**Suction pool cleaner head, two-wheel**

**Who needs it and why**
- Home pool owners who want the floor cleaned by the filter pump they already have.
- The buyer supplies a large pool-equipment brand and renegotiates the price every year. It wants few different parts and cheap spares.
- It is a middle-priced product, so cost matters as much as cleaning.

**What it must do**
- Drive itself on two wheels, powered only by suction: 0.3 bar of vacuum at the pump and about 115 l/min.
- Travel at 6 to 10 m/min.
- Run straight for at least 1.8 m, then turn by at least 90°. Turns must vary, so that it doesn't repeat its path.
- Turn within a 450 mm circle.
- Climb the curve at the foot of the wall, and the wall.
- Swallow leaves and 12 mm stones.
- Adapt to weaker or stronger pumps.

**Limits**
- 320 mm wide, 240 mm long, 240 mm high, to suit the existing carton.
- At most 3 kg.
- Fits the 38 mm cuff of a 1½ inch pool hose, which must turn freely.
- Survives 50 N of pull on the hose and 100 N on one wheel in handling.
- Chlorinated or salt water, grit and full sun, several hours a day in season.

**Service**
- The owner replaces tyres and floor-contact parts at the poolside with at most a screwdriver.

**Making it**
- 60,000 a year.
- The maker is a plastics moulder with hand-assembly benches. Its moulds take at most two side actions.
- A four-wheel model will follow and should share the main housing.

# The design

**What the water can give**

The pump pulls 0.3 bar, but at the far end of the hose. At 115 l/min (1.9 l/s) I expect about 4 kPa to be left for a water motor while it runs, and about 15 kPa when it stalls. Running, that is 4 kPa × 1.9 l/s = 7.6 W. The head needs thrust to climb. Even if all 2.28 kg were as dense as acetal, it would weigh less than 8 N under water, and the hose drags as well. I aim for twice that.

**A motor that swallows stones**

A wheel with fixed blades is the simplest motor, but it lives on the jet's momentum. Through a 650 mm² inlet the water enters at 2.9 m/s. At 490 rpm a blade at 40 mm radius already moves at 2.05 m/s, which leaves 1.9 × 0.85 × 0.04 = 0.065 N m.

Six folding vanes use pressure instead. An open vane reaches 47.4 mm from the shaft and a folded one 34.9 mm. Over a width of 50 mm that gives 0.001 × 50 × (47.4² − 34.9²)/2 = 26 N mm per kPa, so 0.1 N m running and 0.4 N m stalled. Vanes that fold also give way to debris.

The open vane rests on a stop in the hub, 0.5 mm clear of the wall, so it can't wedge there. The vanes are 2 mm acetal. At stall they see at most 0.015 × 30.5²/2 × 6/2² = 10 MPa.

**Getting from 490 rpm to walking pace**

The net volume swept is 50π(47.4² − 34.9²), or about 160 cm³ a turn. With some 30 % leakage, 1.9 l/s turns the hub at about 490 rpm. A wheel of 100.5 mm radius should turn at about 12.5 rpm, so I need about 39:1.

Driving the wheels at their centres would take more gear stages. A 150-tooth ring inside the rim, driven by a 9-tooth pinion, gives 16.7:1 in one mesh. A pinion of 11 teeth on the turbine, two idlers of 23 and a drive gear of 26 do the rest, 39.4:1 in all. The idlers carry the drive forward to the pinions, 70.5 mm ahead of the axle.

If 45 % of the torque arrives, thrust is 0.1 × 39.4 × 0.45/0.1005 = 18 N.

The gears as far as the drive gear are acetal, module 1.25 and 12 mm wide. At stall the first mesh carries 0.4/0.0069 = 58 N, about 15 MPa at the tooth root. Nylon would swell out of its clearances here, so nothing is nylon.

**Turning out of a corner**

Stopping one wheel would be enough to turn, but the head would then swing about that wheel. The far tyre sweeps a circle of about 570 mm, which is too wide. Reversing the left wheel moves the pivot between the wheels, and the circle shrinks to about 370 mm.

The left hub therefore has a second gear of 120 teeth inside the ring. The left pinion sits between the two. Pushed forward it drives the ring; drawn back it drives the inner gear, and the wheel reverses. A slide moves the shaft 5.25 mm, which becomes about 6 mm at the pinion. The shaft's inner end is a ball-shaped hexagon, so it can swing by the 2.2° this takes.

**A slow clock for the turns**

A cam with five recesses times the slide. Six equal steps of 35:11 give 1037:1, which makes 26.3 wheel turns, or 16.6 m, per cam turn. Each lobe spans 43.4°, a straight run of 2.0 m. One step fewer would cut that to 0.63 m. Five of the six wheels are the same moulding, and the sixth is part of the cam.

The recess floors differ by up to 8°, so the turns differ. Two springs push the slide back with 19 N in a recess. The running tooth force of 26 N pushes the pinion out of mesh with about 11 N at the slide, so it stays engaged while both wheels share the load. Above roughly 45 N it would jump out: at stall, with about 105 N, or if the left wheel alone takes the running torque, with 52 N. That stays open. Before release the cam must hold the slide back too, or the springs must be stronger.

**Skirts that lose little suction**

One flap as wide as the body, lifted 12 mm by a stone, would open 200 × 12 = 2,400 mm², nearly four times the inlet. I use four sections in front and four behind, each 49 mm wide, so one stone opens about 590 mm². Each hangs on a hinged bracket that lifts its lower pin by 15 mm with the head level. The front ones run on rollers.

The inlet is a separate throat, held by two spring tabs that a thumb can release. Other openings can suit other pumps.

**Housing, wheels and hose**

At 60,000 a year nearly everything is injection moulded. The lower body is ABS, with one slide on each side forming the stub axles, shaft bores and pockets. Two bored lugs at the rear wait for the four-wheel model. The shroud takes the sun, so it is ASA.

The shafts are 6.35 mm bar in 316 stainless, sawn and turned. The half-shafts are PBT-GF30. If one wheel jams, the whole stall torque of 0.4 × 26/11 = 0.95 N m meets one pinion, and its root sees about 84 MPa. That is too much for acetal.

Each wheel has two bought open ball bearings with a hexagon bore, so the inner rings can't creep on the plastic stub. A snap-in clip could let go at 50 N, so a cap and a 4.2 × 19 screw into the stub hold the wheel on. The screw bites on about 14 mm, and 100 N of pull puts only 100/(π × 4.2 × 14) = 0.5 MPa on the ABS. TPU tyres are stretched over ribs on the hubs.

The hose spigot turns on two HDPE rings. There are no cables, and everything runs flooded, so there are no seals.

**Three screws close it**

1. The turbine with its vanes, the idlers and the drive gear go in from above; the idlers' shafts come from the right.
2. The right half-shaft and its bush follow, also from the right.
3. The forward reduction gears drop into nests and take their shaft from the left. The rear ones and the cam follow, and the main shaft goes through turbine, gears and cam from the right.
4. The steering slide clicks in from the left, complete with the left half-shaft.
5. The turbine cover goes on. A ladder-shaped arm on it blocks the ends of three shafts.
6. The rings, spigot and shroud follow. Three 4.2 × 50 screws clamp shroud and cover to the body.
7. The brackets go up through the middle of their rails and slide outward. The skirts clip on, and the throat shuts the brackets in.
8. The wheels go on last, each with its cap and screw.

For service, one screw frees each wheel. The skirts unclip by hand.

**Check against the brief**

- Speed, 6 to 10 m/min: 7.9 by estimate. It depends on leakage; to be tested.
- Straight run, 1.8 m: 2.0 m without tyre slip, so it holds as long as the tyres slip by less than 10 %. To be tested.
- Turns, 90° and varied: unless the pinion jumps out, I expect about 110° to 300°, and up to 130° more while the pinion is between its gears. To be tested.
- Turning circle, 450 mm: about 370 mm while the left wheel reverses. While its pinion is between the gears that wheel runs free, and a swing about it takes the 570 mm above: missed in that part of the turn. The cam's falls and ramps must become steeper, or the gap between the gears smaller, until the whole turn fits.
- Climbing: 18 N of thrust against less than 8 N of weight; grip and hose drag to be tested.
- Leaves and 12 mm stones: with the head leaning back 4.5° as it drives, the rear skirts lift about 14 mm and the front ones 16 mm. The throat is 23 mm across its narrow way. Passage through the turbine is to be tested.
- Other pumps: partly met. The throat is exchangeable, but only the medium one is designed. A smaller and a larger one must be added, their openings found by trial on weak and strong pumps; that costs two more moulds, and the smaller must still pass a 12 mm stone.
- Size: met, 282 mm wide of 320, and about 210 long and high of 240, over the tyres' humps.
- Mass: met, 2.3 kg of 3.
- Hose: the spigot tapers from 38 mm to fit the cuff. How freely it turns under suction and hose pull, and the 50 N pull on shroud and screws, are to be tested.
- 100 N on a wheel: pushed up, 100 × 19.4/208 = 9 MPa at the stub's shoulder. I estimate 28 MPa at the worst place in its support; to be tested. Pushed sideways at the tread, 100 × 100.5/208 = 48 MPa, more than ABS should carry: missed in that direction. Pulled outward along the axle, the screw holds; whether the bearings' acetal races do is to be tested. Before release both stubs must become stainless steel axles, each tapped for a machine screw in place of the tapping screw, and how the ABS is to hold them has to be worked out. The model still has the ABS stubs.
- Poolside service: one cross-head screwdriver takes off both wheels. Whether an owner can then stretch a tyre over the hub's 3.6 mm ribs by hand is to be tested. How often the wheels' screws can be taken out before the thread in the ABS wears is to be tested.
- Water, sun and grit: not every material suits yet. The slide's springs are 304, which pits in salt water, and must become 316. The acetal wheels and spigot need a UV-stabilised grade, and how long acetal lasts in chlorine must be worked out; life to be tested.
- Two side actions per mould: met; the lower body uses both, one slide on each side, and no piece needs more.
- Shared housing: lugs provided; the four-wheel model is still to be designed.
- Cost: not costed, nor are the spares. There are 32 different parts; whether that is few enough is still to be asked of the buyer.

Weak spots remain. The head is nose-heavy and tips forward when stood dry; suction and the hose must hold it upright in the pool, and their moments have still to be worked out. The left stub has a shorter support than the right, to make room for the steering, and may lean about 0.3° under the dry weight. The left half-shaft's ribbed middle needs a stall test.

design.py (build123d, millimetres) builds the pieces and their assembly, and ends with product, the parts list, where each made piece names the folder of its shop programs. Its other words: bodies: what moves as one, the first standing still; joins: how the copies of a body hold; joints: a tree, each at 0 in the pose drawn; stops: copies that meet at the end of a range; loops: pins that close a linkage; couples: gears, screws, belts and cables; followers: pushed along until they touch; rolls: how it runs on the floor; springs: their two ends; order: each copy with the way it comes from, and how far; show: about six seconds of the product at work; along: threaded on before the wire is fixed; pushed: stays until it is moved on; wobbles: wheels off centre; yearly: how many are made in a year; spec: the ratings, loads, sizes and flows of such a product; turn: leaves its place by turning; drives: what moves each axis. Part 1 of 2:

FILE: design.py
"""Two-wheel suction pool cleaner head: a vane turbine drives both wheels, and a slow cam reverses the left one."""

import functools
import math

from build123d import *


# The body's pieces are drawn about the middle of the wheel axle: x to the right, y forward, z up.
DRAFT = 0.65
WALL = 3
NOSE_UP = 4.5  # the head is free to rock about the axle, and leans back a little as it drives
PLAY = 0.2  # on the diameter of a wet plain bearing

# Tyres and wheels, along their axis from the middle of the tyre
TYRE_R, TYRE_ROOT_R, TYRE_W, TYRE_X = 100.5, 88.5, 24.4, 125.9
TREAD_RIBS, TREAD_ROOT, TREAD_TIP = 80, 4.6, 2.4
HUMP_R, HUMP_AT = 104.5, 116
NUB_GROUPS, NUBS, NUB_H, TYRE_STRETCH = 3, 9, 1, 0.4
SHUT_GROOVES = 10
RIM_R, RIM_IN, RIM_OUT = 80, -11.9, 11.6
RIM_RIBS, RIM_RIB_W, RIM_RIB_H, RIM_RIB_IN, RIM_RIB_OUT = 50, 2.6, 3.6, -7, 8.6
DISC_OUT, DISC_T, DISC_FLAT_R, DISH_R = 15.1, 4, 62, 23
BOSS_R, BOSS_IN = 17, -19.4
BEARING_D, BEARING_W, STUB_AF = 28.6, 8, 12.7  # R8 outside with a 1/2 in hexagon bore
BEARING_AT, BEARING_RACE_R = (BOSS_IN, 2), 10.7
CAP_D, CAP_SEAT, WHEEL_SCREW_L = 28, 11.8, 19  # the seat keeps the screw's head below the disc's face

# Gear trains: 20 degree involutes
MODULE, PINION_Z, IDLER_Z, DRIVE_Z, REDUCER_Z, PINION_SHIFT = 1.25, 11, 23, 26, 35, 0.25
WHEEL_MODULE, SHAFT_Z, RING_Z, SUN_Z, SHAFT_SHIFT = 1, 9, 150, 120, 0.3
DRIVE_Y = WHEEL_MODULE * (RING_Z - SHAFT_Z) / 2
IDLER_2_Y = DRIVE_Y - MODULE * (DRIVE_Z + IDLER_Z) / 2
IDLER_1_Y = IDLER_2_Y - MODULE * IDLER_Z
MAIN_Y = IDLER_1_Y - MODULE * ((IDLER_Z + PINION_Z) / 2 + PINION_SHIFT)
REDUCER_Y = MAIN_Y + MODULE * (REDUCER_Z + PINION_Z) / 2
GEAR_X, GEAR_W, DRIVE_HUB_D, DRIVE_HUB_END = 32, 12, 18, 60.6
SPUR_THINNING = 0.2  # off the teeth of idlers and drive gear: an idler goes on either way round, and keeps its backlash
REDUCER_X, REDUCER_STEP, REDUCER_W, REDUCERS = -35, 5.5, 4.5, 5
SHAFT_D = 6.35  # 1/4 in bar
MAIN_SHAFT_X, IDLER_SHAFT_X, REDUCER_SHAFT_X, SHAFT_END_X = -105, 27.8, -29.2, 74.5
MAIN_L, IDLER_L, REDUCER_L, SHAFT_CHAMFER = SHAFT_END_X - MAIN_SHAFT_X, SHAFT_END_X - IDLER_SHAFT_X, 58.4, 0.5
MAIN_TIP_D, MAIN_TIP_L, MAIN_TIP_R = 5, 9, 0.4
HALF_SHAFT_D, HEX_AF, JOURNAL_X, BALL_X, PINION_X, PINION_END = 12, 10, 93, GEAR_X + 6, 108, 124.5
COLLAR_D, COLLAR_W, LEFT_COLLAR_X, INNER_JOURNAL_D = 15, 1.9, 101.1, 12.8
BALL_HALF, BALL_ROOM, BALL_BORE_END, PLUG_L, PLUG_BORE_END = 4.4, 4.7, 24, 14, 29

# Turbine
CHAMBER_Y, CHAMBER_R, CHAMBER_X, HOUSING_X = -7, 44.5, 25.9, 28.7
VANES, VANE_W, VANE_CHORD, VANE_BOW, VANE_T, VANE_ROOT_D, VANE_TIP_D = 6, 50, 30.5, 4.8, 2, 7, 3.4
SOCKET_R, SOCKET_WALL, VANE_OPEN, VANE_FOLDED = 16.5, 2, 30, 103
RACE_R = CHAMBER_Y + CHAMBER_R - MAIN_Y  # from inlet to outlet the wall runs about the shaft, 0.5 clear of an open vane
HUB_D, HUB_COLLAR_X, HUB_GAP = 16.8, 29.4, 0.35
HUB_BORE, HUB_JOURNAL, HUB_DRAFT = SHAFT_D + PLAY, 25, 0.55

# Steering
CAM_R, CAM_DROP, CAM_W, CAM_X, CAM_HUB_D = 38, 5.25, 6.5, -88, 21
CAM_FIRST, CAM_FALL, CAM_FLOOR, CAM_RAMP = -2.5, 8.5, 5.5, 11  # degrees: where the first recess begins, and each one's fall, floor and ramp
CAM_DWELLS = (3, 8, 0, 5, 2)  # degrees more of floor
CAM_PITCH = (360 - sum(CAM_DWELLS)) / len(CAM_DWELLS)
CAM_RECESSES = [(CAM_FIRST - k * CAM_PITCH - sum(CAM_DWELLS[:k]), dwell) for k, dwell in enumerate(CAM_DWELLS)]
CAM_FACE, CAM_LAND = REDUCER_X - REDUCERS * REDUCER_STEP - CAM_X, (17, 29)  # the bore's straight land reaches under the roller
ROLLER_D, ROLLER_PEG_D, ROLLER_W = 10, 5, CAM_W + 1.4
ROLLER_X, ROLLER_Y = CAM_X - CAM_W / 2, MAIN_Y + CAM_R + ROLLER_D / 2
SLIDE_OUT, SLIDE_WEB, SLIDE_IN, SLIDE_WALL = -105.2, -95.6, -86.6, 2.4
SLIDE_H, SLIDE_REAR, SLIDE_FRONT, SLIDE_TRAVEL = 24.3, 37, 60, 5.5
SLIDE_LEAD = 0.25  # the springs take up this much play in cam, roller and bearing
SLIDE_Y = DRIVE_Y + SLIDE_LEAD
SLIDE_BORE, SLIDE_BOSS_D, SLIDE_LIP, SLIDE_FLANGE = 17.6, 22.4, 1.7, 1.5
SLIDE_BEARING_X, SLIDE_LAND, SWING_PLAY = -96, 8, 0.35  # the play lets the shaft swing 2.2 degrees in the land
SLIDE_SEAT_X = 0.5 - LEFT_COLLAR_X
SPRING_D, SPRING_WIRE, SPRING_COILS, SPRING_Z = 8, 0.8, 9, 17.5
SPRING_FREE, SPRING_CAGED, SPRING_FITTED = 26, 18, 12  # the pair gives 30 N on a lobe, 19 N in a recess
SPRING_Y = SLIDE_REAR + SLIDE_WALL
SPRING_RIB_T, SPRING_RAMP = 2.6, 8.5
LATCH_Y, LATCH_X, LATCH_T, LATCH_BARB = (42, 50), -76.3, 1.5, 1.15

# Lower body
BODY_X, SEAM_Z, FLOOR_Z, REAR_Y, STEP_Y = 105.5, 4, -41.8, -38.5, -54
LEFT_FRONT_Y, RIGHT_FRONT_Y = 45.5, 53
LUG_IN, LUG_OUT, LUG_TOP, LUG_BOTTOM, LUG_Y, LUG_BOSS_D, LUG_HOLE_D = 79.5, 93.5, 25, -26.5, -72.5, 31, 20.5
LUG = [(STEP_Y + 1, LUG_TOP), (-85, LUG_TOP, 3), (-90, SEAM_Z, 80), (-84, LUG_BOTTOM, 3), (STEP_Y + 1, LUG_BOTTOM)]
PLATE_IN, PLATE_OUT, PLATE_TIP_Z = 100.4, 104.6, -31
PLATE = [(66, -20), (STEP_Y + 2, -20), (STEP_Y + 2, PLATE_TIP_Z), (-79, PLATE_TIP_Z, 2), (-54, -55, 45), (-49, -80, 4),
         (1, -104, 102), (52, -78, 4), (55, -48, 40)]
PAD_X, PAD_TOP, PAD_SLOT = 96.4, 10, (98.8, 102.6)
STUB_END = 135.5
TROUGH_R, NOSE_R, GRILLE_SLOTS, GRILLE_PITCH, GRILLE_W = 18.8, 19, 39, 5.2, 2.8
FRONT_Y, SLIDE_NOSE_R = DRIVE_Y + TROUGH_R + WALL, NOSE_R - WALL - PLAY
BLOCK_X, BLOCK_REAR, BLOCK_FRONT, BLOCK_H = 68, 28.6, 66, 27.5
RIGHT_BOSS_X, BUSH_W, SLEEVE_D, BUSH_RIBS = 63, 9, 18, 6
BOSS_FLOOR = 1  # under the hollow beside the right boss, where the grille's slots lay it bare
BUSH_X = DRIVE_HUB_END + COLLAR_W + 0.3
BUSH_L = BODY_X - BUSH_X
TUBE_X, TUBE_END, TUBE_R, DECK_Y, DECK_Z = GEAR_X + GEAR_W + 0.6, 73, 6.3, 19.4, -4.6
SEAT_X, SEAT_R, NEST_GAP = GEAR_X - 0.6, 5.6, 0.4
KEEL_Y, KEEL_X, KEEL_Z, KEEL_END_Z, TAB_W, TAB_SLIT, TAB_END = 15.5, 23.6, -60, -89, 19, 1.3, 53
INLET_X, INLET_Y, INLET_Z = 22.3, 13.3, -44
THROAT = [(-17, 11.5, 2), (-13.5, -12, 14.5), (13.5, -12, 14.5), (17, 11.5, 2)]
TAB_TIP, TAB_TRAVEL, EAR_W, EAR_CATCH, KEY_W = 1.6, 2.9, 12, 0.75, 8
KEEL_SLOPE = (KEEL_Z - KEEL_END_Z) / (PLATE_IN - KEEL_X)
CATCH_Z = KEEL_Z + TAB_TIP + (EAR_CATCH + 0.1) / KEEL_SLOPE
KEY_Z = INLET_Z + 2.5
POST_D, POST_TOP, POST_TIP_D = 9.4, 12.5, 6.8

# Skirts
SKIRTS, SKIRT_PITCH, SKIRT_W, SKIRT_T = 4, 50.2, 49, 3
RAIL_Y, RAIL_Z, RAIL_BOTTOM, HINGE_D, JAW_T = 23, -49.5, -53.3, 5, 2.4
BRACKET_L, BRACKET_W, BRACKET_TAB_W, BRACKET_T, BRACKET_HANG = 33, 48.5, 26, 2.6, 20
RAIL_SLOT, RAIL_STOP_Y, RAIL_STOP_Z = BRACKET_T + 0.7, RAIL_Y - 1.6, RAIL_Z - 10
CLIP_W, CLIP_T, CLIP_CATCH, REAR_SOLE_Z, FRONT_SOLE_Z = 24.8, 1.5, 0.3, -7.6, -15
HEEL_Y, TOE_Y, TOE_R = 8.4, -34.5, 6.5
WHEELIE_Y, WHEELIE_Z, WHEELIE_D, WHEELIE_AXLE_D = -35, -4, 24, 8

# Swivel, cover and shroud
SWIVEL_Y, NECK_D, NECK_TOP, RING_T = 18, 45, 53.1, 1
SPIGOT_D, SPIGOT_TOP_D, SPIGOT_BORE, SPIGOT_TOP = 38, 36.2, 32, 102.5  # takes the cuff of a 1 1/2 in pool hose
FLANGE_D, FLANGE_T = 46.6, 3.6
CONE_FOOT, CONE_H = 7.2, SPIGOT_TOP - NECK_TOP - 2 * RING_T
SCREWS = ((-33.5, -31), (33.5, -31), (0, SWIVEL_Y + 29.3))
SCREW_D, SCREW_L, SCREW_Z = 4.2, 50, 51.2
LADDER_X, LADDER_Z, STRINGERS = SHAFT_END_X + 0.3, 18, (0.5, 24)
SHELL, SHROUD_X, END_WALL, FENDER_Z = 3.3, 109.5, 106, 25.3
HOOD_R, TAIL_X, TAIL_Y, RECESS_R, RECESS_Z = 43.8, 47, -76.5, 34, 62.6
WELL_D = (11.6, 11.6, 8.8)
HOOD = [(66, 80.4), (42, 80.8), (18, 79), (-16, 69.6), (-31, 61.9), (-53, 44), (-70.5, 22), (TAIL_Y, 8)]
# The shroud's sections, front to rear, as the control points of four cubic arcs each
BAY = [(94.3, -8), (93.9, -4), (93.3, 0), (92.6, 4), (86.3, 42), (56, 75.2), (20, 75.2), (-8, 75.2), (-36.4, 61), (-37.7, 36),
       (-38.3, 24), (-38.4, 10), (-38.9, -8)]
FENDER = BAY[:7] + [(-12, 75.2), (-46, 62), (-66, 44), (-79, 32.3), (-87, 14), (-89, -8)]
FLARE = BAY[:4] + [(85.7, 47), (54, 89), (2, 89), (-27, 89), (-52, 76), (-68, 58), (-82, 42.2), (-90, 20), (-91.5, -8)]
SHROUD_WINDOW = [(-55, -2), (28, -2), (27, 74, 20), (-12, 76, 60), (-53, 60, 18)]

PLAN, SIDE = Plane.XY, Plane.YZ
REAR = Plane((0, 0, 0), (0, 0, 1), (0, 1, 0))  # z across, x up, y along
CUT = Mode.SUBTRACT


def lean(depth, angle=DRAFT):
    return abs(depth) * math.tan(math.radians(angle))


def polar(r, angle):
    return r * math.cos(math.radians(angle)), r * math.sin(math.radians(angle))


def rectangle(u0, u1, v0, v1, r=0):
    return [(u0, v0, r), (u1, v0, r), (u1, v1, r), (u0, v1, r)]


def hexagon(across_flats, turn=0):
    return [polar(across_flats / math.sqrt(3), turn + 60 * k) for k in range(6)]


def runs(corners, inset=0):
    """The lines (two points) and arcs (three) round corners (u, v) or (u, v, radius), moved inward by inset."""
    points = [Vector(*c[:2]) for c in corners]
    ring = list(zip(points[-1:] + points, points, points[1:] + points[:1]))
    way = sum(p.cross(q).Z for _, p, q in ring)
    bends = []
    for (before, p, after), corner in zip(ring, corners):
        a, b = (before - p).normalized(), (after - p).normalized()
        half, middle = math.acos(a.dot(b)) / 2, (a + b).normalized()
        shift = inset if way * b.cross(a).Z > 0 else -inset
        p += middle * (shift / math.sin(half))
        r = max(corner[2] - shift, 0.1) if corner[2:] and corner[2] else 0
        bends.append((p + a * (r / math.tan(half)), p + middle * (r / math.sin(half) - r), p + b * (r / math.tan(half))))
    return [run for bend, following in zip(bends, bends[1:] + bends[:1]) for run in (bend, (bend[2], following[0])) if (run[0] - run[-1]).length > 1e-6]


def edge(run):
    return Edge.make_three_point_arc(*run) if len(run) == 3 else Edge.make_line(*run)


def outline(corners, inset=0):
    return Face(Wire([edge(run) for run in runs(corners, inset)]))


def ruled(low, high):
    """The flat, conical or ruled face between two lines or arcs."""
    if len(low) == 2:
        corners = [*low, *high[::-1]]
        if abs((corners[1] - corners[0]).cross(corners[3] - corners[0]).normalized().dot(corners[2] - corners[0])) < 1e-7:
            return Face(Wire.make_polygon(corners))
    else:
        arc, normal = edge(low), (low[1] - low[0]).cross(low[2] - low[1])
        axis, sweep = Axis(arc.arc_center, normal), math.degrees(arc.length / arc.radius)
        if (Vertex(high[0]).rotate(axis, sweep).center() - high[2]).length < 1e-7:
            return Face.revolve(Edge.make_line(low[0], high[0]), sweep, axis)
    return Face.make_surface_from_curves(edge(low), edge(high))


def between(plane, first, start, second, end):
    """The straight loft from one outline's runs at start to another's at end, along the plane's normal."""
    low, high = ([[plane.from_local_coords((p.X, p.Y, w)) for p in run] for run in ring] for ring, w in ((first, start), (second, end)))
    caps = [Face(Wire([edge(run) for run in ring])) for ring in (low, high)]
    return Solid(Shell([ruled(a, b) for a, b in zip(low, high)] + caps))


def prism(plane, corners, start, end, draft=DRAFT, inset=0):
    """The outline at start, narrowing by the draft toward end."""
    if not draft:
        return Solid.extrude(outline(corners, inset).moved(plane.offset(start).location), plane.z_dir * (end - start))
    return between(plane, runs(corners, inset), start, runs(corners, inset + lean(end - start, draft)), end)


def peg(plane, at, d, start, end, draft=DRAFT):
    """A round of diameter d at start, narrowing by the draft toward end."""
    foot = Plane(plane.from_local_coords((*at, start)), plane.x_dir, plane.z_dir * (end - start))
    if not draft:
        return Solid.make_cylinder(d / 2, abs(end - start), foot)
    return Solid.make_cone(d / 2, d / 2 - lean(end - start, draft), abs(end - start), foot)


def slab(x0, x1, widest, draft=DRAFT):
    """All between x0 and x1, whose faces lean in above and below the height widest."""
    k = min(lean(120, draft), (x1 - x0) / 2 - 0.05)
    h = k / lean(1, draft)
    return prism(REAR, [(widest, x0), (widest + h, x0 + k), (widest + h, x1 - k), (widest, x1), (widest - h, x1 - k), (widest - h, x0 + k)], -130, 130, 0)


def web(corners, x0, x1, widest, inset=0):
    """A side outline between x0 and x1, drafted for a mould that parts at the height widest."""
    return prism(SIDE, corners, x0 - 1, x1 + 1, 0, inset) & slab(x0, x1, widest)


def turned(corners):
    """A section (radius, z) revolved about z."""
    return Solid.revolve(outline(corners).moved(Plane.XZ.location), 360, Axis.Z)


def both(shape, about=SIDE):
    return [shape, shape.mirror(about)]


def teeth_runs(module, teeth, shift=0, inset=0, addendum=0.9, dedendum=1.25, thinner=0.1):
    """Involute teeth with round roots, the first on +x; from 100 teeth up the flanks are as good as straight."""
    pressure, pitch = math.radians(20), module * teeth / 2
    base = pitch * math.cos(pressure)
    tip, root = pitch + module * (addendum + shift) - inset, pitch - module * (dedendum - shift) - inset
    thick = module * (math.pi / 2 + 2 * shift * math.tan(pressure)) - thinner - 2 * inset / math.cos(pressure)
    foot = max(base, root + 0.3 * module) if teeth < 100 else root

    def half(r):
        roll = math.acos(min(base / r, 1))
        return math.degrees(thick / 2 / pitch + math.tan(pressure) - pressure - math.tan(roll) + roll)

    ring, step = [], 360 / teeth
    for k in range(teeth):
        rising, falling = ([polar(r, k * step + way * half(r)) for r in (foot, (foot + tip) / 2, tip)[::-way]] for way in (-1, 1))
        gap = [falling[2], polar(root, (k + 0.5) * step), polar(foot, (k + 1) * step - half(foot))]
        ring += [[Vector(*p) for p in run[::1 if teeth < 100 or len(run) == 2 else 2]] for run in (rising, [rising[2], falling[0]], falling, gap)]
    return ring


def gear(module, teeth, start, end, draft=0.6, inset=0, **form):
    """A toothed solid along z, full size at start."""
    ring = teeth_runs(module, teeth, inset=inset, **form)
    if not draft:
        return Solid.extrude(Face(Wire([edge(run) for run in ring])).moved(Pos(0, 0, start)), (0, 0, end - start))
    if teeth >= 100:
        return prism(PLAN, [(run[0].X, run[0].Y) for run in ring], start, end, draft)
    return between(PLAN, ring, start, teeth_runs(module, teeth, inset=inset + lean(end - start, draft), **form), end)


def skin(rows):
    """The smooth solid along x over a net of control points: rows of (x, section), four to each span."""
    net = []
    for x, section in rows:
        points = [Vector(x, y, z) for y, z in section]
        net.append(points + [points[-1] + (points[0] - points[-1]) * (k / 3) for k in (1, 2, 3)])
    arcs = range(0, len(net[0]) - 1, 3)
    patches = [Face.make_bezier_surface([row[j:j + 4] for row in net[i:i + 4]]) for i in range(0, len(net) - 1, 3) for j in arcs]
    caps = [Face(Wire([Edge.make_bezier(*row[j:j + 4]) for j in arcs])) for row in (net[0], net[-1])]
    return Solid(Shell(patches + caps)).fix()


def inward(section, depth):
    """A section's control points moved in by depth."""
    points = [Vector(*p) for p in section]
    normals = [Vector(a.Y - b.Y, b.X - a.X).normalized() for a, b in zip(points, points[1:])]
    moved = [p + (m + n) * (depth / (1 + m.dot(n))) for p, m, n in zip(points, normals[:1] + normals, normals + normals[-1:])]
    return [(p.X, p.Y) for p in moved]


def blend(first, second, share):
    return [(a + (c - a) * share, b + (d - b) * share) for (a, b), (c, d) in zip(first, second)]


def shroud_barrel(depth):
    """The arch with its two rear bays, fenders and flares, depth under the outer skin."""
    bay, fender, flare = (inward(s, depth) for s in (BAY, FENDER, FLARE))
    half = [(25, bay), (75 + depth, bay), (76.2 + depth, bay), (76.7 + depth, blend(bay, fender, 0.015)), (76.9 + depth, blend(bay, fender, 0.06)),
            (78 + depth, blend(bay, fender, 0.35)), (79 + depth, blend(bay, fender, 0.6)), (79.8 + depth, blend(bay, fender, 0.82)),
            (80.2 + depth, blend(bay, fender, 0.94)), (81.5 + depth, fender), (85 + depth / 2, fender),
            (92 + depth / 3, fender), (98 + depth / 2, blend(fender, flare, 0.42)), (110 + depth / 2, blend(fender, flare, 1.2))]
    return skin([(-x, s) for x, s in half[::-1]] + half) & slab(depth - SHROUD_X, SHROUD_X - depth, -10, 1)


def shroud_hood(depth):
    """The collar round the swivel, which runs back and down into the tail."""
    with BuildPart() as hood:
        flank = math.degrees(math.atan2(TAIL_X - HOOD_R - lean(70, 1), SWIVEL_Y - TAIL_Y))
        r = HOOD_R + lean(80, 1)
        corner = (r - r * math.sin(math.radians(flank))) / math.cos(math.radians(flank))
        plan = [(corner, SWIVEL_Y + r, r), (-corner, SWIVEL_Y + r, r), (-TAIL_X - 0.6, TAIL_Y - 8), (TAIL_X + 0.6, TAIL_Y - 8)]
        add(prism(PLAN, plan, -6, 90, 1, depth))
        crest = inward(HOOD, depth)
        foot = (crest[-1][0] - 0.4, -7)
        with BuildSketch(SIDE):
            with BuildLine():
                Spline(*crest)
                Polyline(crest[-1], foot, (crest[0][0], -7), crest[0])
            make_face()
        extrude(amount=60, both=True, mode=Mode.INTERSECT)
        rim = [e for e in hood.edges() if e.center().Z > 0 and (abs(e.center().X) > 20 or e.center().Y > 0) and e.bounding_box().size.Y > 0.2
               and e.bounding_box().size.Z < 80]
        fillet(rim, 3.8 - depth)
    return hood.part


def shroud_openings():
    """The cuts under the fenders, and each end wall's window and two notches."""
    notches = [[(y0 - 0.3, -1), (y1 + 0.3, -1), (y1, 9, 8), (y0, 9, 8)] for y0, y1 in ((LUG_Y - 10, LUG_Y + 10), (DRIVE_Y - 14, DRIVE_Y + 8))]
    right = [web([(-100, -1), (REAR_Y - 3.9, -1), (REAR_Y - 4.2, FENDER_Z), (-100, FENDER_Z)], 74, END_WALL, 0),
             prism(SIDE, SHROUD_WINDOW, END_WALL - 1.6, 120, 0), *(prism(SIDE, notch, END_WALL - 0.5, 120, 0) for notch in notches)]
    return [cut for opening in right for cut in both(opening)]


@functools.cache
def make_shroud():
    with BuildPart() as shroud:
        add(shroud_barrel(0))
        fillet([e for e in shroud.edges() if abs(e.center().X) > SHROUD_X - 3 and e.center().Z > -7], 1.6)
        add(shroud_hood(0))
        fillet([e for e in shroud.edges(Select.NEW) if e.center().Z > -5], 1.5)
        # Beads along the front edge, the two bays and the tail
        add(prism(SIDE, [(FRONT_Y - 2, SEAM_Z), (FRONT_Y + 1, SEAM_Z), (FRONT_Y + 0.95, 6.7, 0.8), (FRONT_Y - 2.5, 7.5)], -SHROUD_X + 1, SHROUD_X - 1, 0))
        add(both(prism(SIDE, [(REAR_Y + 1, SEAM_Z), (REAR_Y - 0.8, SEAM_Z), (REAR_Y - 0.7, 8.5), (REAR_Y + 1, 9)], 45, 78, 0)))
        add(prism(PLAN, [(TAIL_X, REAR_Y + 2), (-TAIL_X, REAR_Y + 2), (-TAIL_X - 0.7, TAIL_Y - 0.7, 4.2), (TAIL_X + 0.7, TAIL_Y - 0.7, 4.2)], SEAM_Z, 7.8, 1))
        add(shroud_barrel(SHELL), mode=CUT)
        add(shroud_hood(SHELL), mode=CUT)
        # The rim rests on the body; the end walls reach down beside it
        add(prism(SIDE, rectangle(-100, 100, -20, 0), -120, 120, 0), mode=CUT)
        add(prism(SIDE, rectangle(-100, 100, -1, SEAM_Z), -END_WALL, END_WALL, 0), mode=CUT)
        add(shroud_openings(), mode=CUT)
        # Recess for the swivel
        add(peg(PLAN, (0, SWIVEL_Y), 2 * (RECESS_R + SHELL), RECESS_Z - SHELL, 85, -1) & shroud_hood(SHELL / 2))
        for at, d in zip(SCREWS, WELL_D):
            add(peg(PLAN, at, d + 2.6, SCREW_Z - SHELL - 1.5, 75 if at[0] else RECESS_Z - 1, -DRAFT) & shroud_hood(SHELL / 2))
        add(peg(PLAN, (0, SWIVEL_Y), 2 * RECESS_R, RECESS_Z, 90, -1), mode=CUT)
        add(peg(PLAN, (0, SWIVEL_Y), FLANGE_D - 3, RECESS_Z - SHELL - 1, RECESS_Z + 1, 0), mode=CUT)
        lip = [e for e in shroud.edges() if all(abs((e @ t - Vector(0, SWIVEL_Y, (e @ t).Z)).length - RECESS_R) < 0.6 and (e @ t).Z > RECESS_Z + 3 for t in (0, 0.5, 1))]
        fillet(lip, 1.5)
        for at, d in zip(SCREWS, WELL_D):
            add(peg(PLAN, at, d - 0.3, SCREW_Z, 80, -DRAFT), mode=CUT)
            add(turned([(0, SCREW_Z + 1), (SCREW_D / 2 + 0.2, SCREW_Z + 1), (SCREW_D / 2 + 0.2, SCREW_Z - SHELL), (POST_D / 2 - 0.3, SCREW_Z - SHELL),
                        (POST_D / 2, SCREW_Z - SHELL - 1.5), (0, SCREW_Z - SHELL - 1.5)]).moved(Pos(*at)), mode=CUT)
    return shroud.part


def chamber(wall, x, top, edge=0):
    """The lower or the top half of the turbine's chamber, of half width x, wall outside its room."""
    r, race, front = CHAMBER_R + wall, RACE_R + wall, CHAMBER_Y + CHAMBER_R + wall
    with BuildPart() as drum:
        with BuildSketch(SIDE):
            with BuildLine():
                rear = CenterArc((CHAMBER_Y, SEAM_Z), r, 180, -180 if top else 90)
                if top:
                    Line(rear @ 1, rear @ 0)
                else:
                    foot, start = SEAM_Z - r, polar(race, -2)
                    lip = (MAIN_Y + math.sqrt(race ** 2 - foot ** 2), foot)
                    Line(rear @ 1, lip)
                    run = RadiusArc(lip, (MAIN_Y + start[0], start[1]), -race)
                    Polyline(run @ 1, (front + 0.05, SEAM_Z), rear @ 0)
            make_face()
        extrude(amount=x + 1, both=True)
        add(slab(-x, x, SEAM_Z), mode=Mode.INTERSECT)
        if edge:
            fillet([e for e in drum.edges() if abs(e.center().X) > x - 1 and abs(e.center().Z - SEAM_Z) > 1], edge)
    return drum.part


def tub_plan(front):
    """Plan of the tub on the right of the turbine; the left one is its mirror image with another front."""
    return [(CHAMBER_X - 0.4, REAR_Y), (LUG_IN, REAR_Y, 2), (LUG_IN, STEP_Y - 0.3), (BODY_X, STEP_Y), *front]


RIGHT_TUB = tub_plan([(BODY_X, RIGHT_FRONT_Y), (CHAMBER_X - 0.4, RIGHT_FRONT_Y)])
LEFT_TUB = [(-c[0], *c[1:]) for c in tub_plan([(BODY_X, BLOCK_REAR + WALL), (BLOCK_X + WALL, BLOCK_REAR + WALL), (BLOCK_X + WALL, LEFT_FRONT_Y),
                                               (35, LEFT_FRONT_Y), (CHAMBER_X - 0.4, 38)])]
TUB_SIDE = [(70, 20), (-60, 20), (-60, LUG_BOTTOM + 5.6), (REAR_Y + 4, FLOOR_Z, 6), (70, FLOOR_Z)]
BLOCK = [(BLOCK_REAR, -BLOCK_H), (BLOCK_FRONT, -BLOCK_H, 2), (BLOCK_FRONT, -NOSE_R), (DRIVE_Y + NOSE_R, -NOSE_R, NOSE_R),
         (DRIVE_Y + NOSE_R, NOSE_R, NOSE_R), (BLOCK_FRONT, NOSE_R), (BLOCK_FRONT, BLOCK_H, 2), (BLOCK_REAR, BLOCK_H, 2)]
LEFT_PAD_FRONT, INSIDE_Z, BUSH_D = 12, FLOOR_Z + WALL, 2 * (NOSE_R - WALL) + 0.4
LEFT_POCKETS = [rectangle(y0, y1, INSIDE_Z + 0.5, -10.5, 1.5) for y0, y1 in ((3.2 - DECK_Y, -1.3), (1.3, LEFT_PAD_FRONT - 3.2))]
TONGUE_WINDOW = [(BLOCK_REAR + 5, -8.5), (BLOCK_REAR + 5, 8.5), (REDUCER_Y - 4.5, 8.5, 8), (REDUCER_Y - 4.5, -8.5, 8)]
TROUGH = [(RIGHT_FRONT_Y, SEAM_Z + 1), (RIGHT_FRONT_Y + 0.3, -TROUGH_R), (FRONT_Y - WALL - 0.3, -TROUGH_R, TROUGH_R - 0.4), (FRONT_Y - WALL, SEAM_Z + 1)]
NOTCHES = ((10, SKIRT_PITCH - 10), (SKIRT_PITCH + 10, 91))  # between the rails' teeth, either side of the middle
SOCKETS = ((45.4, NOTCHES[1][0] - 0.5), (NOTCHES[1][1] + 0.5, PLATE_IN))  # their lips; the brackets go in between the two inner ones
SOCKET_W = HINGE_D + 2 * PLAY
COLLAR_BORE = HUB_D - 2 * lean(CHAMBER_X, HUB_DRAFT) + 2 * HUB_GAP


def keel_z(x):
    return KEEL_Z - KEEL_SLOPE * (x - KEEL_X)


def keel(x0, x1, top, depth):
    """The ramp under the floor, or the room in it depth under its skin."""
    def section(x):
        y, bottom = KEEL_Y - depth * 1.25 + depth * 0.25 * (x - x0) / (x1 - x0) * 1.3, keel_z(x) + depth
        roof = top - (lean(x1 - x) if depth else 0)
        y_low = y - lean(bottom - top)
        return runs([(-y, roof), (-y_low, bottom), (y_low, bottom), (y, roof)])
    return between(SIDE, section(x0), x0, section(x1), x1)


def rail():
    """One quarter of the skirt rails: at +x and +y."""
    outer, inner, roof = RAIL_Y + SOCKET_W / 2, RAIL_Y - SOCKET_W / 2 - JAW_T, FLOOR_Z + 1

    def wall(top):
        return [(outer - lean(top - RAIL_BOTTOM), top), (outer, RAIL_BOTTOM), (outer + JAW_T, RAIL_BOTTOM), (outer + JAW_T + lean(top - RAIL_BOTTOM), top)]

    # Each tooth's inner jaw reaches down to stop the brackets' drop, and is tied to the keel
    jaw = [(inner - lean(roof - RAIL_STOP_Z), roof), (inner, RAIL_STOP_Z), (RAIL_STOP_Y, RAIL_STOP_Z), (RAIL_STOP_Y + lean(RAIL_BOTTOM - RAIL_STOP_Z), RAIL_BOTTOM),
           (outer + 1, RAIL_BOTTOM), (outer + 1, roof)]
    with BuildPart() as quarter:
        add([prism(SIDE, wall(top), 0, end, 0) for top, end in ((roof, PLATE_IN + 1), (-26, CHAMBER_X + 1))])
        add([prism(SIDE, rectangle(outer - 1, outer + 4, RAIL_BOTTOM - 1, RAIL_Z), x0, x1, 0) for x0, x1 in NOTCHES], mode=CUT)
        add([web(jaw, x0, x1 + 2 * (x1 == PLATE_IN), roof) for x0, x1 in SOCKETS])
        add([web(rectangle(KEEL_Y - 1, inner + 1, RAIL_STOP_Z + 1, roof), x - 1, x + 1, roof) for x in (SOCKETS[0][0] + 2, SOCKETS[0][1] - 2, SOCKETS[1][0] + 2)])
        for x in (NOTCHES[0][0] - 1, NOTCHES[0][1] + 1.5, NOTCHES[1][0] - 1.1, NOTCHES[1][1] + 1.5):  # gussets
            top = roof if x > CHAMBER_X else -22
            add(web([(outer + 1, top), (outer + 1, -48), (outer + JAW_T + 1.6, -48, 1), (outer + JAW_T + 3, top)], x - 0.9, x + 0.9, top))
        for x in (SKIRT_PITCH * k + d for k in (0.5, 1.5) for d in (-8, 8)):  # saddles over the hinge pins
            top, pin_top = roof if x > CHAMBER_X else -28, RAIL_Z + SOCKET_W / 2
            back = KEEL_Y - 0.6 if x > KEEL_X else KEEL_Y + 0.4
            add(web([(KEEL_Y - 0.6, top), (KEEL_Y - 0.6, INLET_Z + 0.2), (back + 0.1, INLET_Z + 0.1), (back + 0.2, pin_top), (outer + 1, pin_top), (outer + 1, top)], x - 1, x + 1, top))
    return quarter.part


def rail_slot(depth, side):
    """The point (y, z) at that depth under the hinge pins, on the inner (-1) or outer (1) face of the slot that the brackets slide along."""
    return RAIL_Y + lean(depth, BRACKET_HANG) + side * RAIL_SLOT / 2 / math.cos(math.radians(BRACKET_HANG)), RAIL_Z - depth


def rail_rooms():
    """The room for the hinge pins in each tooth, with its window in the floor, and the slot, which passes a bracket but not its pin."""
    r, top, depth = SOCKET_W / 2, INSIDE_Z + 0.2, RAIL_Z - RAIL_BOTTOM + 0.1
    window = [(RAIL_Y - r - lean(14), top), (RAIL_Y - r, RAIL_Z - r, r - 0.05), (RAIL_Y + r, RAIL_Z - r, r - 0.05), (RAIL_Y + r + lean(14), top)]
    slot = [rail_slot(0, -1), rail_slot(depth, -1), rail_slot(depth, 1), rail_slot(0, 1)]
    return [*(prism(SIDE, window, x0 - 0.1, min(x1 + 0.1, PLATE_IN), 0) for x0, x1 in SOCKETS), prism(SIDE, slot, 0, PLATE_IN, 0)]


def upright(y, r, bottom):
    """Side outline of a round-topped support for a shaft at y."""
    return [(y - r - lean(bottom, 0.8), bottom), (y + r + lean(bottom, 0.8), bottom), (y + r - 0.1, r, r - 0.3), (y - r + 0.1, r, r - 0.3)]


def lug_rooms():
    """The pocket and the bore of the right lug."""
    pocket = prism(SIDE, [(STEP_Y + 2, LUG_TOP), *LUG[1:4], (STEP_Y + 2, LUG_BOTTOM)], LUG_OUT, LUG_IN + WALL, inset=2.6)
    return pocket, [peg(SIDE, (LUG_Y, 0), LUG_BOSS_D - 5, BODY_X, LUG_IN + WALL), peg(SIDE, (LUG_Y, 0), LUG_HOLE_D, LUG_IN - 1, LUG_IN + 4, 0)]


def rear_lug():
    """The right one; the lugs carry the rear axles of the four-wheel model."""
    corner = [(LUG_IN, REAR_Y - 4.5), (LUG_IN, STEP_Y - 0.3), (BODY_X, STEP_Y), (BODY_X, STEP_Y + WALL), (LUG_IN + WALL, STEP_Y + WALL - 0.3), (LUG_IN + WALL, REAR_Y - 4.5)]
    pocket, bores = lug_rooms()
    with BuildPart() as lug:
        add(prism(SIDE, LUG, LUG_IN, LUG_OUT, 0))
        fillet([e for e in lug.faces().sort_by(Axis.X)[0].edges() if e.center().Y < STEP_Y], 1.5)
        add(slab(LUG_IN, 130, SEAM_Z), mode=Mode.INTERSECT)
        add(pocket, mode=CUT)
        add([prism(PLAN, corner, SEAM_Z, LUG_TOP), peg(SIDE, (LUG_Y, 0), LUG_BOSS_D + 0.2, LUG_IN + 1, BODY_X)])
        add(bores, mode=CUT)
    return lug.part


def axle_pad(front):
    """The right side wall's gusset, the pad that stands on the floor, and the stub axle, whose three straight ribs centre the bearings' hexagon bores"""
    af, shoulder = STUB_AF - 0.1, TYRE_X + BOSS_IN
    with BuildPart() as pad:
        add(prism(PLAN, rectangle(PAD_X - 0.5, BODY_X + 1, -DECK_Y, front), INSIDE_Z - 1, PAD_TOP) & prism(SIDE, rectangle(-99, 99, -99, 99), 0, BODY_X, 0))
        add(web([(STEP_Y + 2, SEAM_Z), (STEP_Y + 2, LUG_TOP - 2), (-18, PAD_TOP), (-18, SEAM_Z)], BODY_X - WALL, BODY_X, SEAM_Z))
        stub = prism(SIDE, hexagon(af, 30), shoulder, STUB_END, 0.55)
        rib = prism(REAR, [(5, shoulder), (5, STUB_END - 1), (af / 2 - 0.4, STUB_END - 1), (af / 2, STUB_END - 2), (af / 2, shoulder)], -0.4, 0.4, 0)
        add([prism(SIDE, rectangle(-6.6, 6.6, -7.6, 9, 3), BODY_X - 1, shoulder, 0), stub.chamfer(0.8, None, stub.faces().sort_by(Axis.X)[-1].edges()),
             *(rib.rotate(Axis.X, 30 + 120 * k) for k in range(3))])
    return pad.part


def side_rooms(way):
    """What the mould's right or left slide cores out of the body"""
    bore, tab, ear, tip = SHAFT_D + 0.1, TAB_W / 2 + TAB_SLIT, EAR_W / 2 + 0.6, KEEL_Z + TAB_TIP
    window = [(tab, tip), (tab, tip + TAB_TRAVEL), (ear, tip + TAB_TRAVEL), (ear, KEEL_Z + 7)]  # takes the throat's ear; its shoulders stop the tab
    rooms = [keel(KEEL_X + 2.4, PLATE_OUT + 1, FLOOR_Z - 0.3, 2.4),
             prism(SIDE, window + [(-y, z) for y, z in window[::-1]], KEEL_X - 0.5, KEEL_X + 3, 0),
             peg(SIDE, (0, 0), 0.7 * SCREW_D, PAD_SLOT[1] - 1, STUB_END + 1, -0.45)]  # pilot for the wheel's screw
    if way > 0:
        wide = bore + 2 * lean(TUBE_END - TUBE_X + 1)
        return rooms + [peg(SIDE, (DRIVE_Y, 0), BUSH_D + 0.25, BODY_X - BUSH_W, BODY_X, -DRAFT), peg(SIDE, (DRIVE_Y, 0), BUSH_D - 1.4, BODY_X - BUSH_W, RIGHT_BOSS_X + WALL),
                        peg(SIDE, (DRIVE_Y, 0), SLEEVE_D + 0.25, BUSH_X - 0.3, RIGHT_BOSS_X + 4, -DRAFT),
                        prism(SIDE, [(RIGHT_FRONT_Y, -7, 1), (RIGHT_FRONT_Y, BOSS_FLOOR - NOSE_R, 1), (RIGHT_FRONT_Y + 10, BOSS_FLOOR - NOSE_R, 1)], BODY_X + 0.1, RIGHT_BOSS_X + WALL),
                        prism(SIDE, rectangle(2.4 - DECK_Y, DECK_Y - 2.4, INSIDE_Z - 0.2, DECK_Z - WALL, 1), BODY_X + 0.1, TUBE_X + WALL),
                        *(turned([(0, TUBE_X - 1), (bore / 2, TUBE_X - 1), (wide / 2, TUBE_END), (wide / 2, BODY_X + 2), (0, BODY_X + 2)]).moved(Pos(0, y) * SIDE.location)
                          for y in (MAIN_Y, IDLER_1_Y, IDLER_2_Y)),
                        *(peg(SIDE, (y, 0), bore, IDLER_SHAFT_X - 0.2, TUBE_X, 0) for y in (IDLER_1_Y, IDLER_2_Y))]
    block = [c if len(c) < 3 or c[2] > WALL else c[:2] for c in BLOCK]
    pocket = prism(SIDE, block, -BODY_X, -BLOCK_X - WALL - 0.4, inset=WALL - 0.1).fuse(prism(SIDE, block, -BODY_X, 0.8 - BODY_X, 45, WALL - 0.8))
    return [room.mirror(SIDE) for room in rooms] + [
        pocket.cut(*slide_ribs()), prism(SIDE, rectangle(DRIVE_Y - 12.5, DRIVE_Y + 8.2, -8.2, 8.2, 8.1), -BLOCK_X - 5, 0.5 - BLOCK_X, 0),
        prism(SIDE, TONGUE_WINDOW, -BODY_X - 1, CAM_X + 2), *(prism(SIDE, corners, -BODY_X - 1, -PAD_X - 2.6, 1) for corners in LEFT_POCKETS),
        peg(SIDE, (MAIN_Y, 0), MAIN_TIP_D + 0.1, 1 - PAD_X, -BODY_X - 2, 0), peg(SIDE, (REDUCER_Y, 0), bore, REDUCER_SHAFT_X + 0.2, CAM_X + 1, 0)]


def slide_ribs():
    """In the slide's pocket: a ledge that shuts the bearing in, and a rib that guides the slide and takes a spring's front end, with a ramp to squeeze it on the way in."""
    root, guide, edge, seat = -BLOCK_X - 2, SLIDE_IN + 0.2, ROLLER_X - SPRING_D / 2 - 0.2, SPRING_Y + SPRING_FITTED
    plan = [(root, BLOCK_REAR), (guide, BLOCK_REAR), (guide, seat), (edge, seat), (edge - SPRING_RAMP, SPRING_Y + SPRING_CAGED + 0.5), (edge - SPRING_RAMP, BLOCK_FRONT), (root, BLOCK_FRONT)]
    rib = prism(SIDE, rectangle(BLOCK_REAR - 1, BLOCK_FRONT + 1, SPRING_Z - SPRING_RIB_T / 2, SPRING_Z + SPRING_RIB_T / 2), root, -BODY_X) & prism(PLAN, plan, 0, BLOCK_H, 0)
    return both(rib, PLAN) + both(prism(SIDE, rectangle(DRIVE_Y - 3.8, DRIVE_Y - 1.4, 8.6, NOSE_R - 1.5), root, guide), PLAN)


def post(x, y):
    """A screw post; the rear ones fill the corners beside the chamber, the front one passes through a bridge"""
    with BuildPart() as part:
        add([peg(PLAN, (x, y), POST_D + 0.2, SEAM_Z, POST_TOP), peg(PLAN, (x, y), POST_TIP_D, POST_TOP, POST_TOP + 1.4, 8)])
        if x:
            add(peg(PLAN, (x, y), POST_D + 0.2, SEAM_Z, INSIDE_Z - 1, -DRAFT).fuse(prism(PLAN, rectangle(x * 0.8, x * 1.146, REAR_Y + 2, y + 0.3), SEAM_Z, INSIDE_Z - 1, -DRAFT))
                & prism(SIDE, TUB_SIDE, -60, 60, 0, 1))
        else:
            add([peg(PLAN, (x, y), POST_D + 0.2, SEAM_Z, -5.5), prism(PLAN, rectangle(-6.5, 6.5, CHAMBER_Y + CHAMBER_R + 1, RIGHT_FRONT_Y - 1), SEAM_Z - WALL, SEAM_Z, 0)])
    return part.part


def grille():
    """The slotted trough under the drive shafts"""
    trough = [(RIGHT_FRONT_Y - WALL + 0.2, SEAM_Z), (RIGHT_FRONT_Y - WALL + 0.5, -TROUGH_R - WALL, 2), (FRONT_Y - 0.3, -TROUGH_R - WALL, TROUGH_R + WALL - 0.4), (FRONT_Y, SEAM_Z)]
    with BuildPart() as part:
        add(prism(SIDE, trough, -BODY_X, BODY_X, 0))
        add([prism(SIDE, TROUGH, -BODY_X - 1, BODY_X + 1, 0), prism(SIDE, rectangle(40, RIGHT_FRONT_Y + 2, -TROUGH_R, 9), HOUSING_X + 0.2, BODY_X + 1, 0),
             prism(SIDE, rectangle(40, RIGHT_FRONT_Y - 1.5, -30, 9), HOUSING_X - 2, BODY_X + 1, 0), prism(SIDE, rectangle(40, 60, -30, 9), -BODY_X - 1, -BLOCK_X - 2, 0)], mode=CUT)
        with GridLocations(GRILLE_PITCH, 0, GRILLE_SLOTS, 1):
            add(prism(PLAN, rectangle(-GRILLE_W / 2, GRILLE_W / 2, 60, 99), -23, -1.5), mode=CUT)
    return part.part


def shaft_supports():
    """Deck, tubes and seats for the steel shafts, and the nests in which the reduction gears lie until their shafts come"""
    with BuildPart() as deck:
        add([prism(PLAN, rectangle(TUBE_X - 0.5, PAD_X + 1, -DECK_Y - 0.2, DECK_Y + 0.2), INSIDE_Z - 1, DECK_Z),
             prism(PLAN, rectangle(TUBE_X - 0.5, BODY_X - 1.5, IDLER_2_Y - TUBE_R - 0.5, IDLER_2_Y + TUBE_R + 0.5), INSIDE_Z - 1, DECK_Z)])
        for y in (MAIN_Y, IDLER_1_Y, IDLER_2_Y):
            end = BODY_X - 2 if y > DECK_Y else PAD_X + 0.6
            add([web(upright(y, TUBE_R - 0.1, DECK_Z - 1), TUBE_X, TUBE_END, DECK_Z - 1),
                 *(prism(PLAN, rectangle(TUBE_END - 1, end, y + way * 3.7, y + way * 5.6), DECK_Z - 1, 1) for way in (1, -1))])
        bracket = [(REDUCER_Y - 6.4, INSIDE_Z - 1), (BLOCK_REAR + 2, INSIDE_Z - 1), (BLOCK_REAR + 2, 5.8), (REDUCER_Y - 5.8, 5.8, 5.6)]
        add([web(upright(REDUCER_Y, SEAT_R, INSIDE_Z - 1), REDUCER_X + 0.1, 1 - HOUSING_X, INSIDE_Z - 1), web(bracket, -BLOCK_X - WALL - 0.4, -BLOCK_X + 0.2, INSIDE_Z - 1)])
        add([web(upright(y, SEAT_R, INSIDE_Z - 1), HOUSING_X - 1.5, SEAT_X + lean(INSIDE_Z - 1), INSIDE_Z - 1) for y in (IDLER_1_Y, IDLER_2_Y)])
        gears = [peg(SIDE, (y, 0), MODULE * (REDUCER_Z + 1.8 - 2 * PINION_SHIFT) + 2 * NEST_GAP, -BODY_X, 0, 0) for y in (MAIN_Y, REDUCER_Y)]
        for y in (MAIN_Y - 8, (MAIN_Y + REDUCER_Y) / 2, REDUCER_Y + 10.5):
            add(prism(PLAN, rectangle(-BLOCK_X - 1, REDUCER_X + 0.5, y - 1.2, y + 1.2), INSIDE_Z - 1, -15).cut(*gears))
    return deck.part


def inlet():
    return prism(PLAN, rectangle(-INLET_X, INLET_X, -INLET_Y, INLET_Y, 1), -28, INLET_Z)


def tub(plan):
    """A tub's outside, with its lower rear edge rounded."""
    rear = [(70, 20), (REAR_Y - 0.1, 20), (REAR_Y + 0.3, FLOOR_Z + 1, 4), (REAR_Y + 9, FLOOR_Z - 1), (70, FLOOR_Z - 1)]
    corner = prism(SIDE, rectangle(-60, -20, -50, -25), 2.5 - LUG_IN, LUG_IN - 2.5, 0) - prism(SIDE, rear, -LUG_IN, LUG_IN, 0)
    return (prism(PLAN, plan, SEAM_Z, FLOOR_Z) & prism(SIDE, TUB_SIDE, -120, 120, 0)) - corner


def side_plate():
    with BuildPart() as plate:
        add(prism(SIDE, PLATE, PLATE_IN, PLATE_OUT))
        fillet([e for e in plate.faces().sort_by(Axis.X)[-1].edges() if e.center().Z < PLATE_TIP_Z + 0.1], 1.2)
        add(slab(PLATE_IN, 130, -20), mode=Mode.INTERSECT)
    return plate.part


def floor_pockets():
    """Hollows under the front idler's tube and seat, the reduction shaft's boss and the rear posts."""
    return [prism(PLAN, rectangle(TUBE_X + 2.2, BODY_X - 5.4, IDLER_2_Y - 4, IDLER_2_Y + 4), FLOOR_Z - 0.1, DECK_Z - 2.6),
            prism(PLAN, rectangle(HOUSING_X - 1.3, SEAT_X - 1.2, IDLER_2_Y - 3.8, IDLER_2_Y + 3.8), FLOOR_Z - 0.1, -5.6),
            prism(PLAN, rectangle(REDUCER_X + 3.1, 0.6 - HOUSING_X, KEEL_Y + 0.6, REDUCER_Y + 3.4), FLOOR_Z - 0.1, -6),
            *(prism(PLAN, rectangle(x * 0.86, x * 1.08, REAR_Y + 2.8, y + 2.4, 1.5), FLOOR_Z - 0.1, 1) for x, y in SCREWS[:2])]

@functools.cache
def make_lower_body():
    with BuildPart() as body:
        # Two tubs with the turbine chamber between them, and the side plates
        add([tub(RIGHT_TUB), tub(LEFT_TUB)])
        add([chamber(WALL, HOUSING_X, False, 2.5), *both(side_plate())])
        add([*(prism(PLAN, plan, SEAM_Z, INSIDE_Z, inset=WALL) & prism(SIDE, TUB_SIDE, -120, 120, 0, WALL) for plan in (RIGHT_TUB, LEFT_TUB)),
             prism(PLAN, rectangle(HOUSING_X + 0.2, RIGHT_BOSS_X + 2, 45, 56), SEAM_Z + 1, -TROUGH_R)], mode=CUT)

        # Right boss for the drive shaft's bush, left block for the steering slide, keel ramps, inlet, screw posts
        boss = [(DRIVE_Y - NOSE_R - 0.3, -NOSE_R), (DRIVE_Y + NOSE_R, -NOSE_R, NOSE_R), (DRIVE_Y + NOSE_R, NOSE_R, NOSE_R), (DRIVE_Y - NOSE_R, NOSE_R, NOSE_R - 0.4)]
        block = [(BLOCK_REAR - 0.3, -BLOCK_H), (BLOCK_FRONT - 0.2, -BLOCK_H, 2), *BLOCK[2:6], (BLOCK_FRONT - 0.1, BLOCK_H, 2), (BLOCK_REAR + 0.3, BLOCK_H, 2)]
        add([prism(SIDE, boss, RIGHT_BOSS_X - 1, BODY_X, 0) & slab(RIGHT_BOSS_X, 130, -NOSE_R),
             prism(SIDE, block, -BODY_X, 1 - BLOCK_X, 0) & slab(-130, -BLOCK_X, -BLOCK_H),
             prism(PLAN, rectangle(-BLOCK_X - 2, 0.45 - BLOCK_X, LEFT_FRONT_Y - 1.5, RIGHT_FRONT_Y - 1.5), SEAM_Z, -BLOCK_H),
             *both(keel(KEEL_X - 1, PLATE_IN + 2, FLOOR_Z + 1, 0) & slab(KEEL_X - 0.2, 130, FLOOR_Z + 1)),
             prism(PLAN, rectangle(-CHAMBER_X - 1, CHAMBER_X + 1, -KEEL_Y - 0.3, KEEL_Y + 0.3), -28, INLET_Z), *(post(*at) for at in SCREWS)])
        # The left side wall arches over the slide's tongue, from the pad to the block
        arch = web([(LEFT_PAD_FRONT - 8, SEAM_Z), (LEFT_PAD_FRONT - 8, PAD_TOP - 1), (BLOCK_REAR + 1.5, BLOCK_H - 3), (BLOCK_REAR + 1.5, SEAM_Z)], -BODY_X, WALL - BODY_X, SEAM_Z)
        add([*both(rear_lug()), axle_pad(DECK_Y), axle_pad(LEFT_PAD_FRONT).mirror(SIDE), arch, shaft_supports()])
        add([grille(), *(quarter for half in both(rail()) for quarter in both(half, Plane.XZ))])
        add(side_rooms(1) + side_rooms(-1), mode=CUT)

        # Chamber, inlet with its keyway, cradles for the turbine's collars, hinge sockets, the slits of the throat's spring tabs, the latches' windows, cored holes
        pilot = [(0, -3), (0.38 * SCREW_D, -3), (0.42 * SCREW_D, POST_TOP + 0.6), (0.42 * SCREW_D + 0.6, POST_TOP + 1.4), (0, POST_TOP + 1.4)]
        r = COLLAR_BORE / 2
        latch = rectangle(LATCH_X - 0.25, LATCH_X + 3.6, LATCH_Y[0] - SLIDE_TRAVEL - 0.5, LATCH_Y[1] + 0.7)
        add([chamber(0, CHAMBER_X, False), inlet(), *both(prism(PLAN, latch, BLOCK_H + 0.1, SLIDE_H - 1), PLAN),
             prism(PLAN, rectangle(-KEY_W / 2 - 0.3, KEY_W / 2 + 0.3, -KEEL_Y - 1, 1 - INLET_Y), INLET_Z - 0.1, KEY_Z + 0.3),
             prism(SIDE, [(MAIN_Y - r - 0.1, SEAM_Z + 1), (MAIN_Y - r + 0.1, -r, r - 0.1), (MAIN_Y + r - 0.1, -r, r - 0.1), (MAIN_Y + r + 0.1, SEAM_Z + 1)], -HOUSING_X - 0.6, HOUSING_X + 0.6, 0),
             *(cut for room in rail_rooms() for half in both(room) for cut in both(half, Plane.XZ)),
             *(slit for way in (1, -1) for slit in both(prism(PLAN, rectangle(KEEL_X - 1, TAB_END, way * TAB_W / 2, way * (TAB_W / 2 + TAB_SLIT)), keel_z(TAB_END) - 1, KEEL_Z + 3, 0))),
             prism(PLAN, rectangle(-HOUSING_X - 0.2, 0, 5, 30), SEAM_Z, SEAM_Z + 5, 0), prism(PLAN, rectangle(10, HOUSING_X + 0.2, 0, 50), SEAM_Z, SEAM_Z + 5, 0),
             prism(PLAN, rectangle(-BODY_X - 5, -97, 51, 58, 3.4), BLOCK_H + 1, BLOCK_H - 4, 0),
             *(prism(PLAN, rectangle(way * PAD_SLOT[0], way * PAD_SLOT[1], WALL - DECK_Y, front - WALL), PAD_TOP + 0.1, -5) for way, front in ((1, DECK_Y), (-1, LEFT_PAD_FRONT))),
             *floor_pockets(), *(turned(pilot).moved(Pos(*at)) for at in SCREWS)], mode=CUT)
    return body.part


def pillar_tie(x, y):
    return rectangle(x * 0.8, x, y - 3.4, y + 3.4) if x else rectangle(-1.3, 1.3, y - 9, y)


@functools.cache
def make_turbine_cover():
    """Upper half of the chamber, with the outlet, three pillars and the ladder that traps the main and idler shafts"""
    with BuildPart() as cover:
        add(chamber(WALL, HOUSING_X, True, 4))
        add(peg(PLAN, (0, SWIVEL_Y), NECK_D + 2 * lean(NECK_TOP - SEAM_Z), SEAM_Z, NECK_TOP) & prism(PLAN, rectangle(-40, 40, -20, SCREWS[2][1] - POST_D / 2 - 0.6), 0, 60, 0))
        for x, y in SCREWS:
            top = SCREW_Z - SHELL
            add(peg(PLAN, (x, y), POST_D, POST_TOP, top))
            add(prism(PLAN, pillar_tie(x, y), POST_TOP, top - 8))
            add([peg(PLAN, (x, y), POST_TIP_D + 0.2, POST_TOP, POST_TOP + 1.6, 8), *(peg(PLAN, (x, y), SCREW_D + 1, end, (POST_TOP + top) / 2) for end in (POST_TOP, top))], mode=CUT)
        for y in STRINGERS:
            stringer = [(LADDER_Z, CHAMBER_X), (LADDER_Z, LADDER_X + 1), (LADDER_Z + 7, LADDER_X + 1), (LADDER_Z + 16, CHAMBER_X)]
            add(prism(REAR, stringer, y - 2, y + 2, 0) & prism(PLAN, rectangle(0, 90, y - 1.4, y + 1.4), LADDER_Z, 50))
        bar = [(MAIN_Y - 6, LADDER_Z), (MAIN_Y - 5.8, LADDER_Z + 7), (IDLER_2_Y + 6.8, LADDER_Z + 7), (IDLER_2_Y + 7, LADDER_Z), (IDLER_2_Y + 6.8, 7)]
        for y in (IDLER_2_Y, IDLER_1_Y, MAIN_Y):
            bar += [(y + 3.1, 7), (y + 2.9, -2.5), (y - 2.9, -2.5), (y - 3.1, 7)]
        add(web(bar + [(MAIN_Y - 5.8, 7)], LADDER_X, LADDER_X + WALL, LADDER_Z))
        add(chamber(0, CHAMBER_X, True), mode=CUT)
        add(peg(PLAN, (0, SWIVEL_Y), SPIGOT_D + 0.4 + 2 * lean(NECK_TOP - SEAM_Z), SEAM_Z, NECK_TOP), mode=CUT)
        add(peg(SIDE, (MAIN_Y, 0), COLLAR_BORE, -HOUSING_X - 1, HOUSING_X + 1, 0), mode=CUT)
    return cover.part


@functools.cache
def make_swivel_cone():
    """From the underside of its flange."""
    r, foot, neck = SPIGOT_D / 2, CONE_FOOT, CONE_H - 9
    with BuildPart() as cone:
        with BuildSketch(Plane.XZ):
            add(outline([(SPIGOT_BORE / 2 + 0.6, -7), (r - 0.6, -7), (r - 0.05, -6.2), (r + 0.05, 0), (FLANGE_D / 2, 0), (FLANGE_D / 2 - 0.05, FLANGE_T), (FLANGE_D / 2 - 2, FLANGE_T),
                         (FLANGE_D / 2 - 2.1, foot - 1, 1), (r, foot, 1), (r - 0.35, neck), (SPIGOT_TOP_D / 2 - 0.3, CONE_H, 0.8), (SPIGOT_BORE / 2, CONE_H, 0.5)]))
        revolve(axis=Axis.Z)
        for z in (CONE_H - 8 * k for k in range(1, 5)):  # fine ridges that grip the cuff
            wall = r - 0.35 * (z - foot) / (neck - foot)
            add(turned([(wall - 0.5, z - 0.5), (wall + 0.2, z - 0.2), (wall + 0.2, z + 0.1), (wall - 0.5, z + 1.2)]))
    return cone.part


def make_swivel_ring():
    with BuildPart() as ring:
        with BuildSketch():
            Circle(FLANGE_D / 2 - 0.3)
            Circle(SPIGOT_D / 2 + 0.3, mode=CUT)
        extrude(amount=RING_T)
    return ring.part


def make_screw(length=SCREW_L):
    """ST4.2 pan head with a cross recess"""
    with BuildPart() as screw:
        with BuildSketch(Plane.XZ):
            add(outline([(0, -length), (0.6, -length), (SCREW_D / 2, 2.5 - length), (SCREW_D / 2, 0), (4, 0), (4, 3.1, 2), (0, 3.1)]))
        revolve(axis=Axis.Z)
        add([prism(PLAN, rectangle(-a, a, -b, b), 3.2, 1.2, 0) for a, b in ((2.2, 0.5), (0.5, 2.2))], mode=CUT)
    return screw.part


def rim_ribs(end=RIM_RIB_OUT, draft=DRAFT):
    crest = RIM_R + RIM_RIB_H
    rib = prism(PLAN, [(RIM_R - 1, -RIM_RIB_W / 2), (crest, -RIM_RIB_W / 2, 1), (crest, RIM_RIB_W / 2, 1), (RIM_R - 1, RIM_RIB_W / 2)], RIM_RIB_IN, end, draft)
    return [rib.rotate(Axis.Z, 360 * k / RIM_RIBS) for k in range(RIM_RIBS)]


def rim_face():
    """The rim's outside, from its inner edge to its outer."""
    return [(RIM_R - lean(RIM_RIB_IN - RIM_IN), RIM_IN), (RIM_R, RIM_RIB_IN), (RIM_R - lean(RIM_OUT - RIM_RIB_IN), RIM_OUT)]


@functools.cache
def make_tyre():
    """The hump lies on +x; the bore is smaller than the rim, on which it is stretched."""
    half, step = TYRE_W / 2, 360 / TREAD_RIBS
    inner, crest, outer = ((r - TYRE_STRETCH, z) for r, z in rim_face())
    section = [(TYRE_ROOT_R - 1, -TREAD_ROOT / 2), (TYRE_R, -TREAD_TIP / 2, 1), (TYRE_R, TREAD_TIP / 2, 1), (TYRE_ROOT_R - 1, TREAD_ROOT / 2)]
    rib = prism(PLAN, section, -half, half, 0) & prism(Plane.XZ, rectangle(RIM_R, TYRE_R + 0.1, -half, half, 1.6), -5, 5, 0)
    nubbed = rib + prism(PLAN, rectangle(TYRE_R - 5.5, TYRE_R - 1.8, -1.1, 1.1), -half - NUB_H, half + NUB_H, 0)
    marked = {round(TREAD_RIBS * (g + 0.5) / NUB_GROUPS) + k - NUBS // 2 for g in range(NUB_GROUPS) for k in range(NUBS)}
    arch = [polar(TYRE_R - 3, -step - 1.2), (*polar(HUMP_R + 0.4, -step - 0.4), 5), (*polar(HUMP_R + 0.4, step + 0.4), 5), polar(TYRE_R - 3, step + 1.2)]
    with BuildPart() as tyre:
        add(turned([(inner[0], -half - 0.3), (TYRE_ROOT_R, -half - 0.3), (TYRE_ROOT_R, half + 0.3), (outer[0], half + 0.3), outer, crest, inner]).rotate(Axis.Z, step / 2))
        # Grooves for the rim's ribs: some are shut at both ends and keep the tyre on; the others run out at the inner face, for the mould's core
        run_outs = [run_out for k, run_out in enumerate(rim_ribs(-half - 1, -DRAFT)) if k % (RIM_RIBS // SHUT_GROOVES)]
        add(rim_ribs() + run_outs, mode=CUT)
        # Tread ribs, some with wear marks on their sides; the hump is an arch over three of them
        add([(nubbed if k in marked else rib).rotate(Axis.Z, k * step) for k in range(TREAD_RIBS)] + [prism(PLAN, arch, 0.4 - half, half - 0.4, 0)])
    return tyre.part
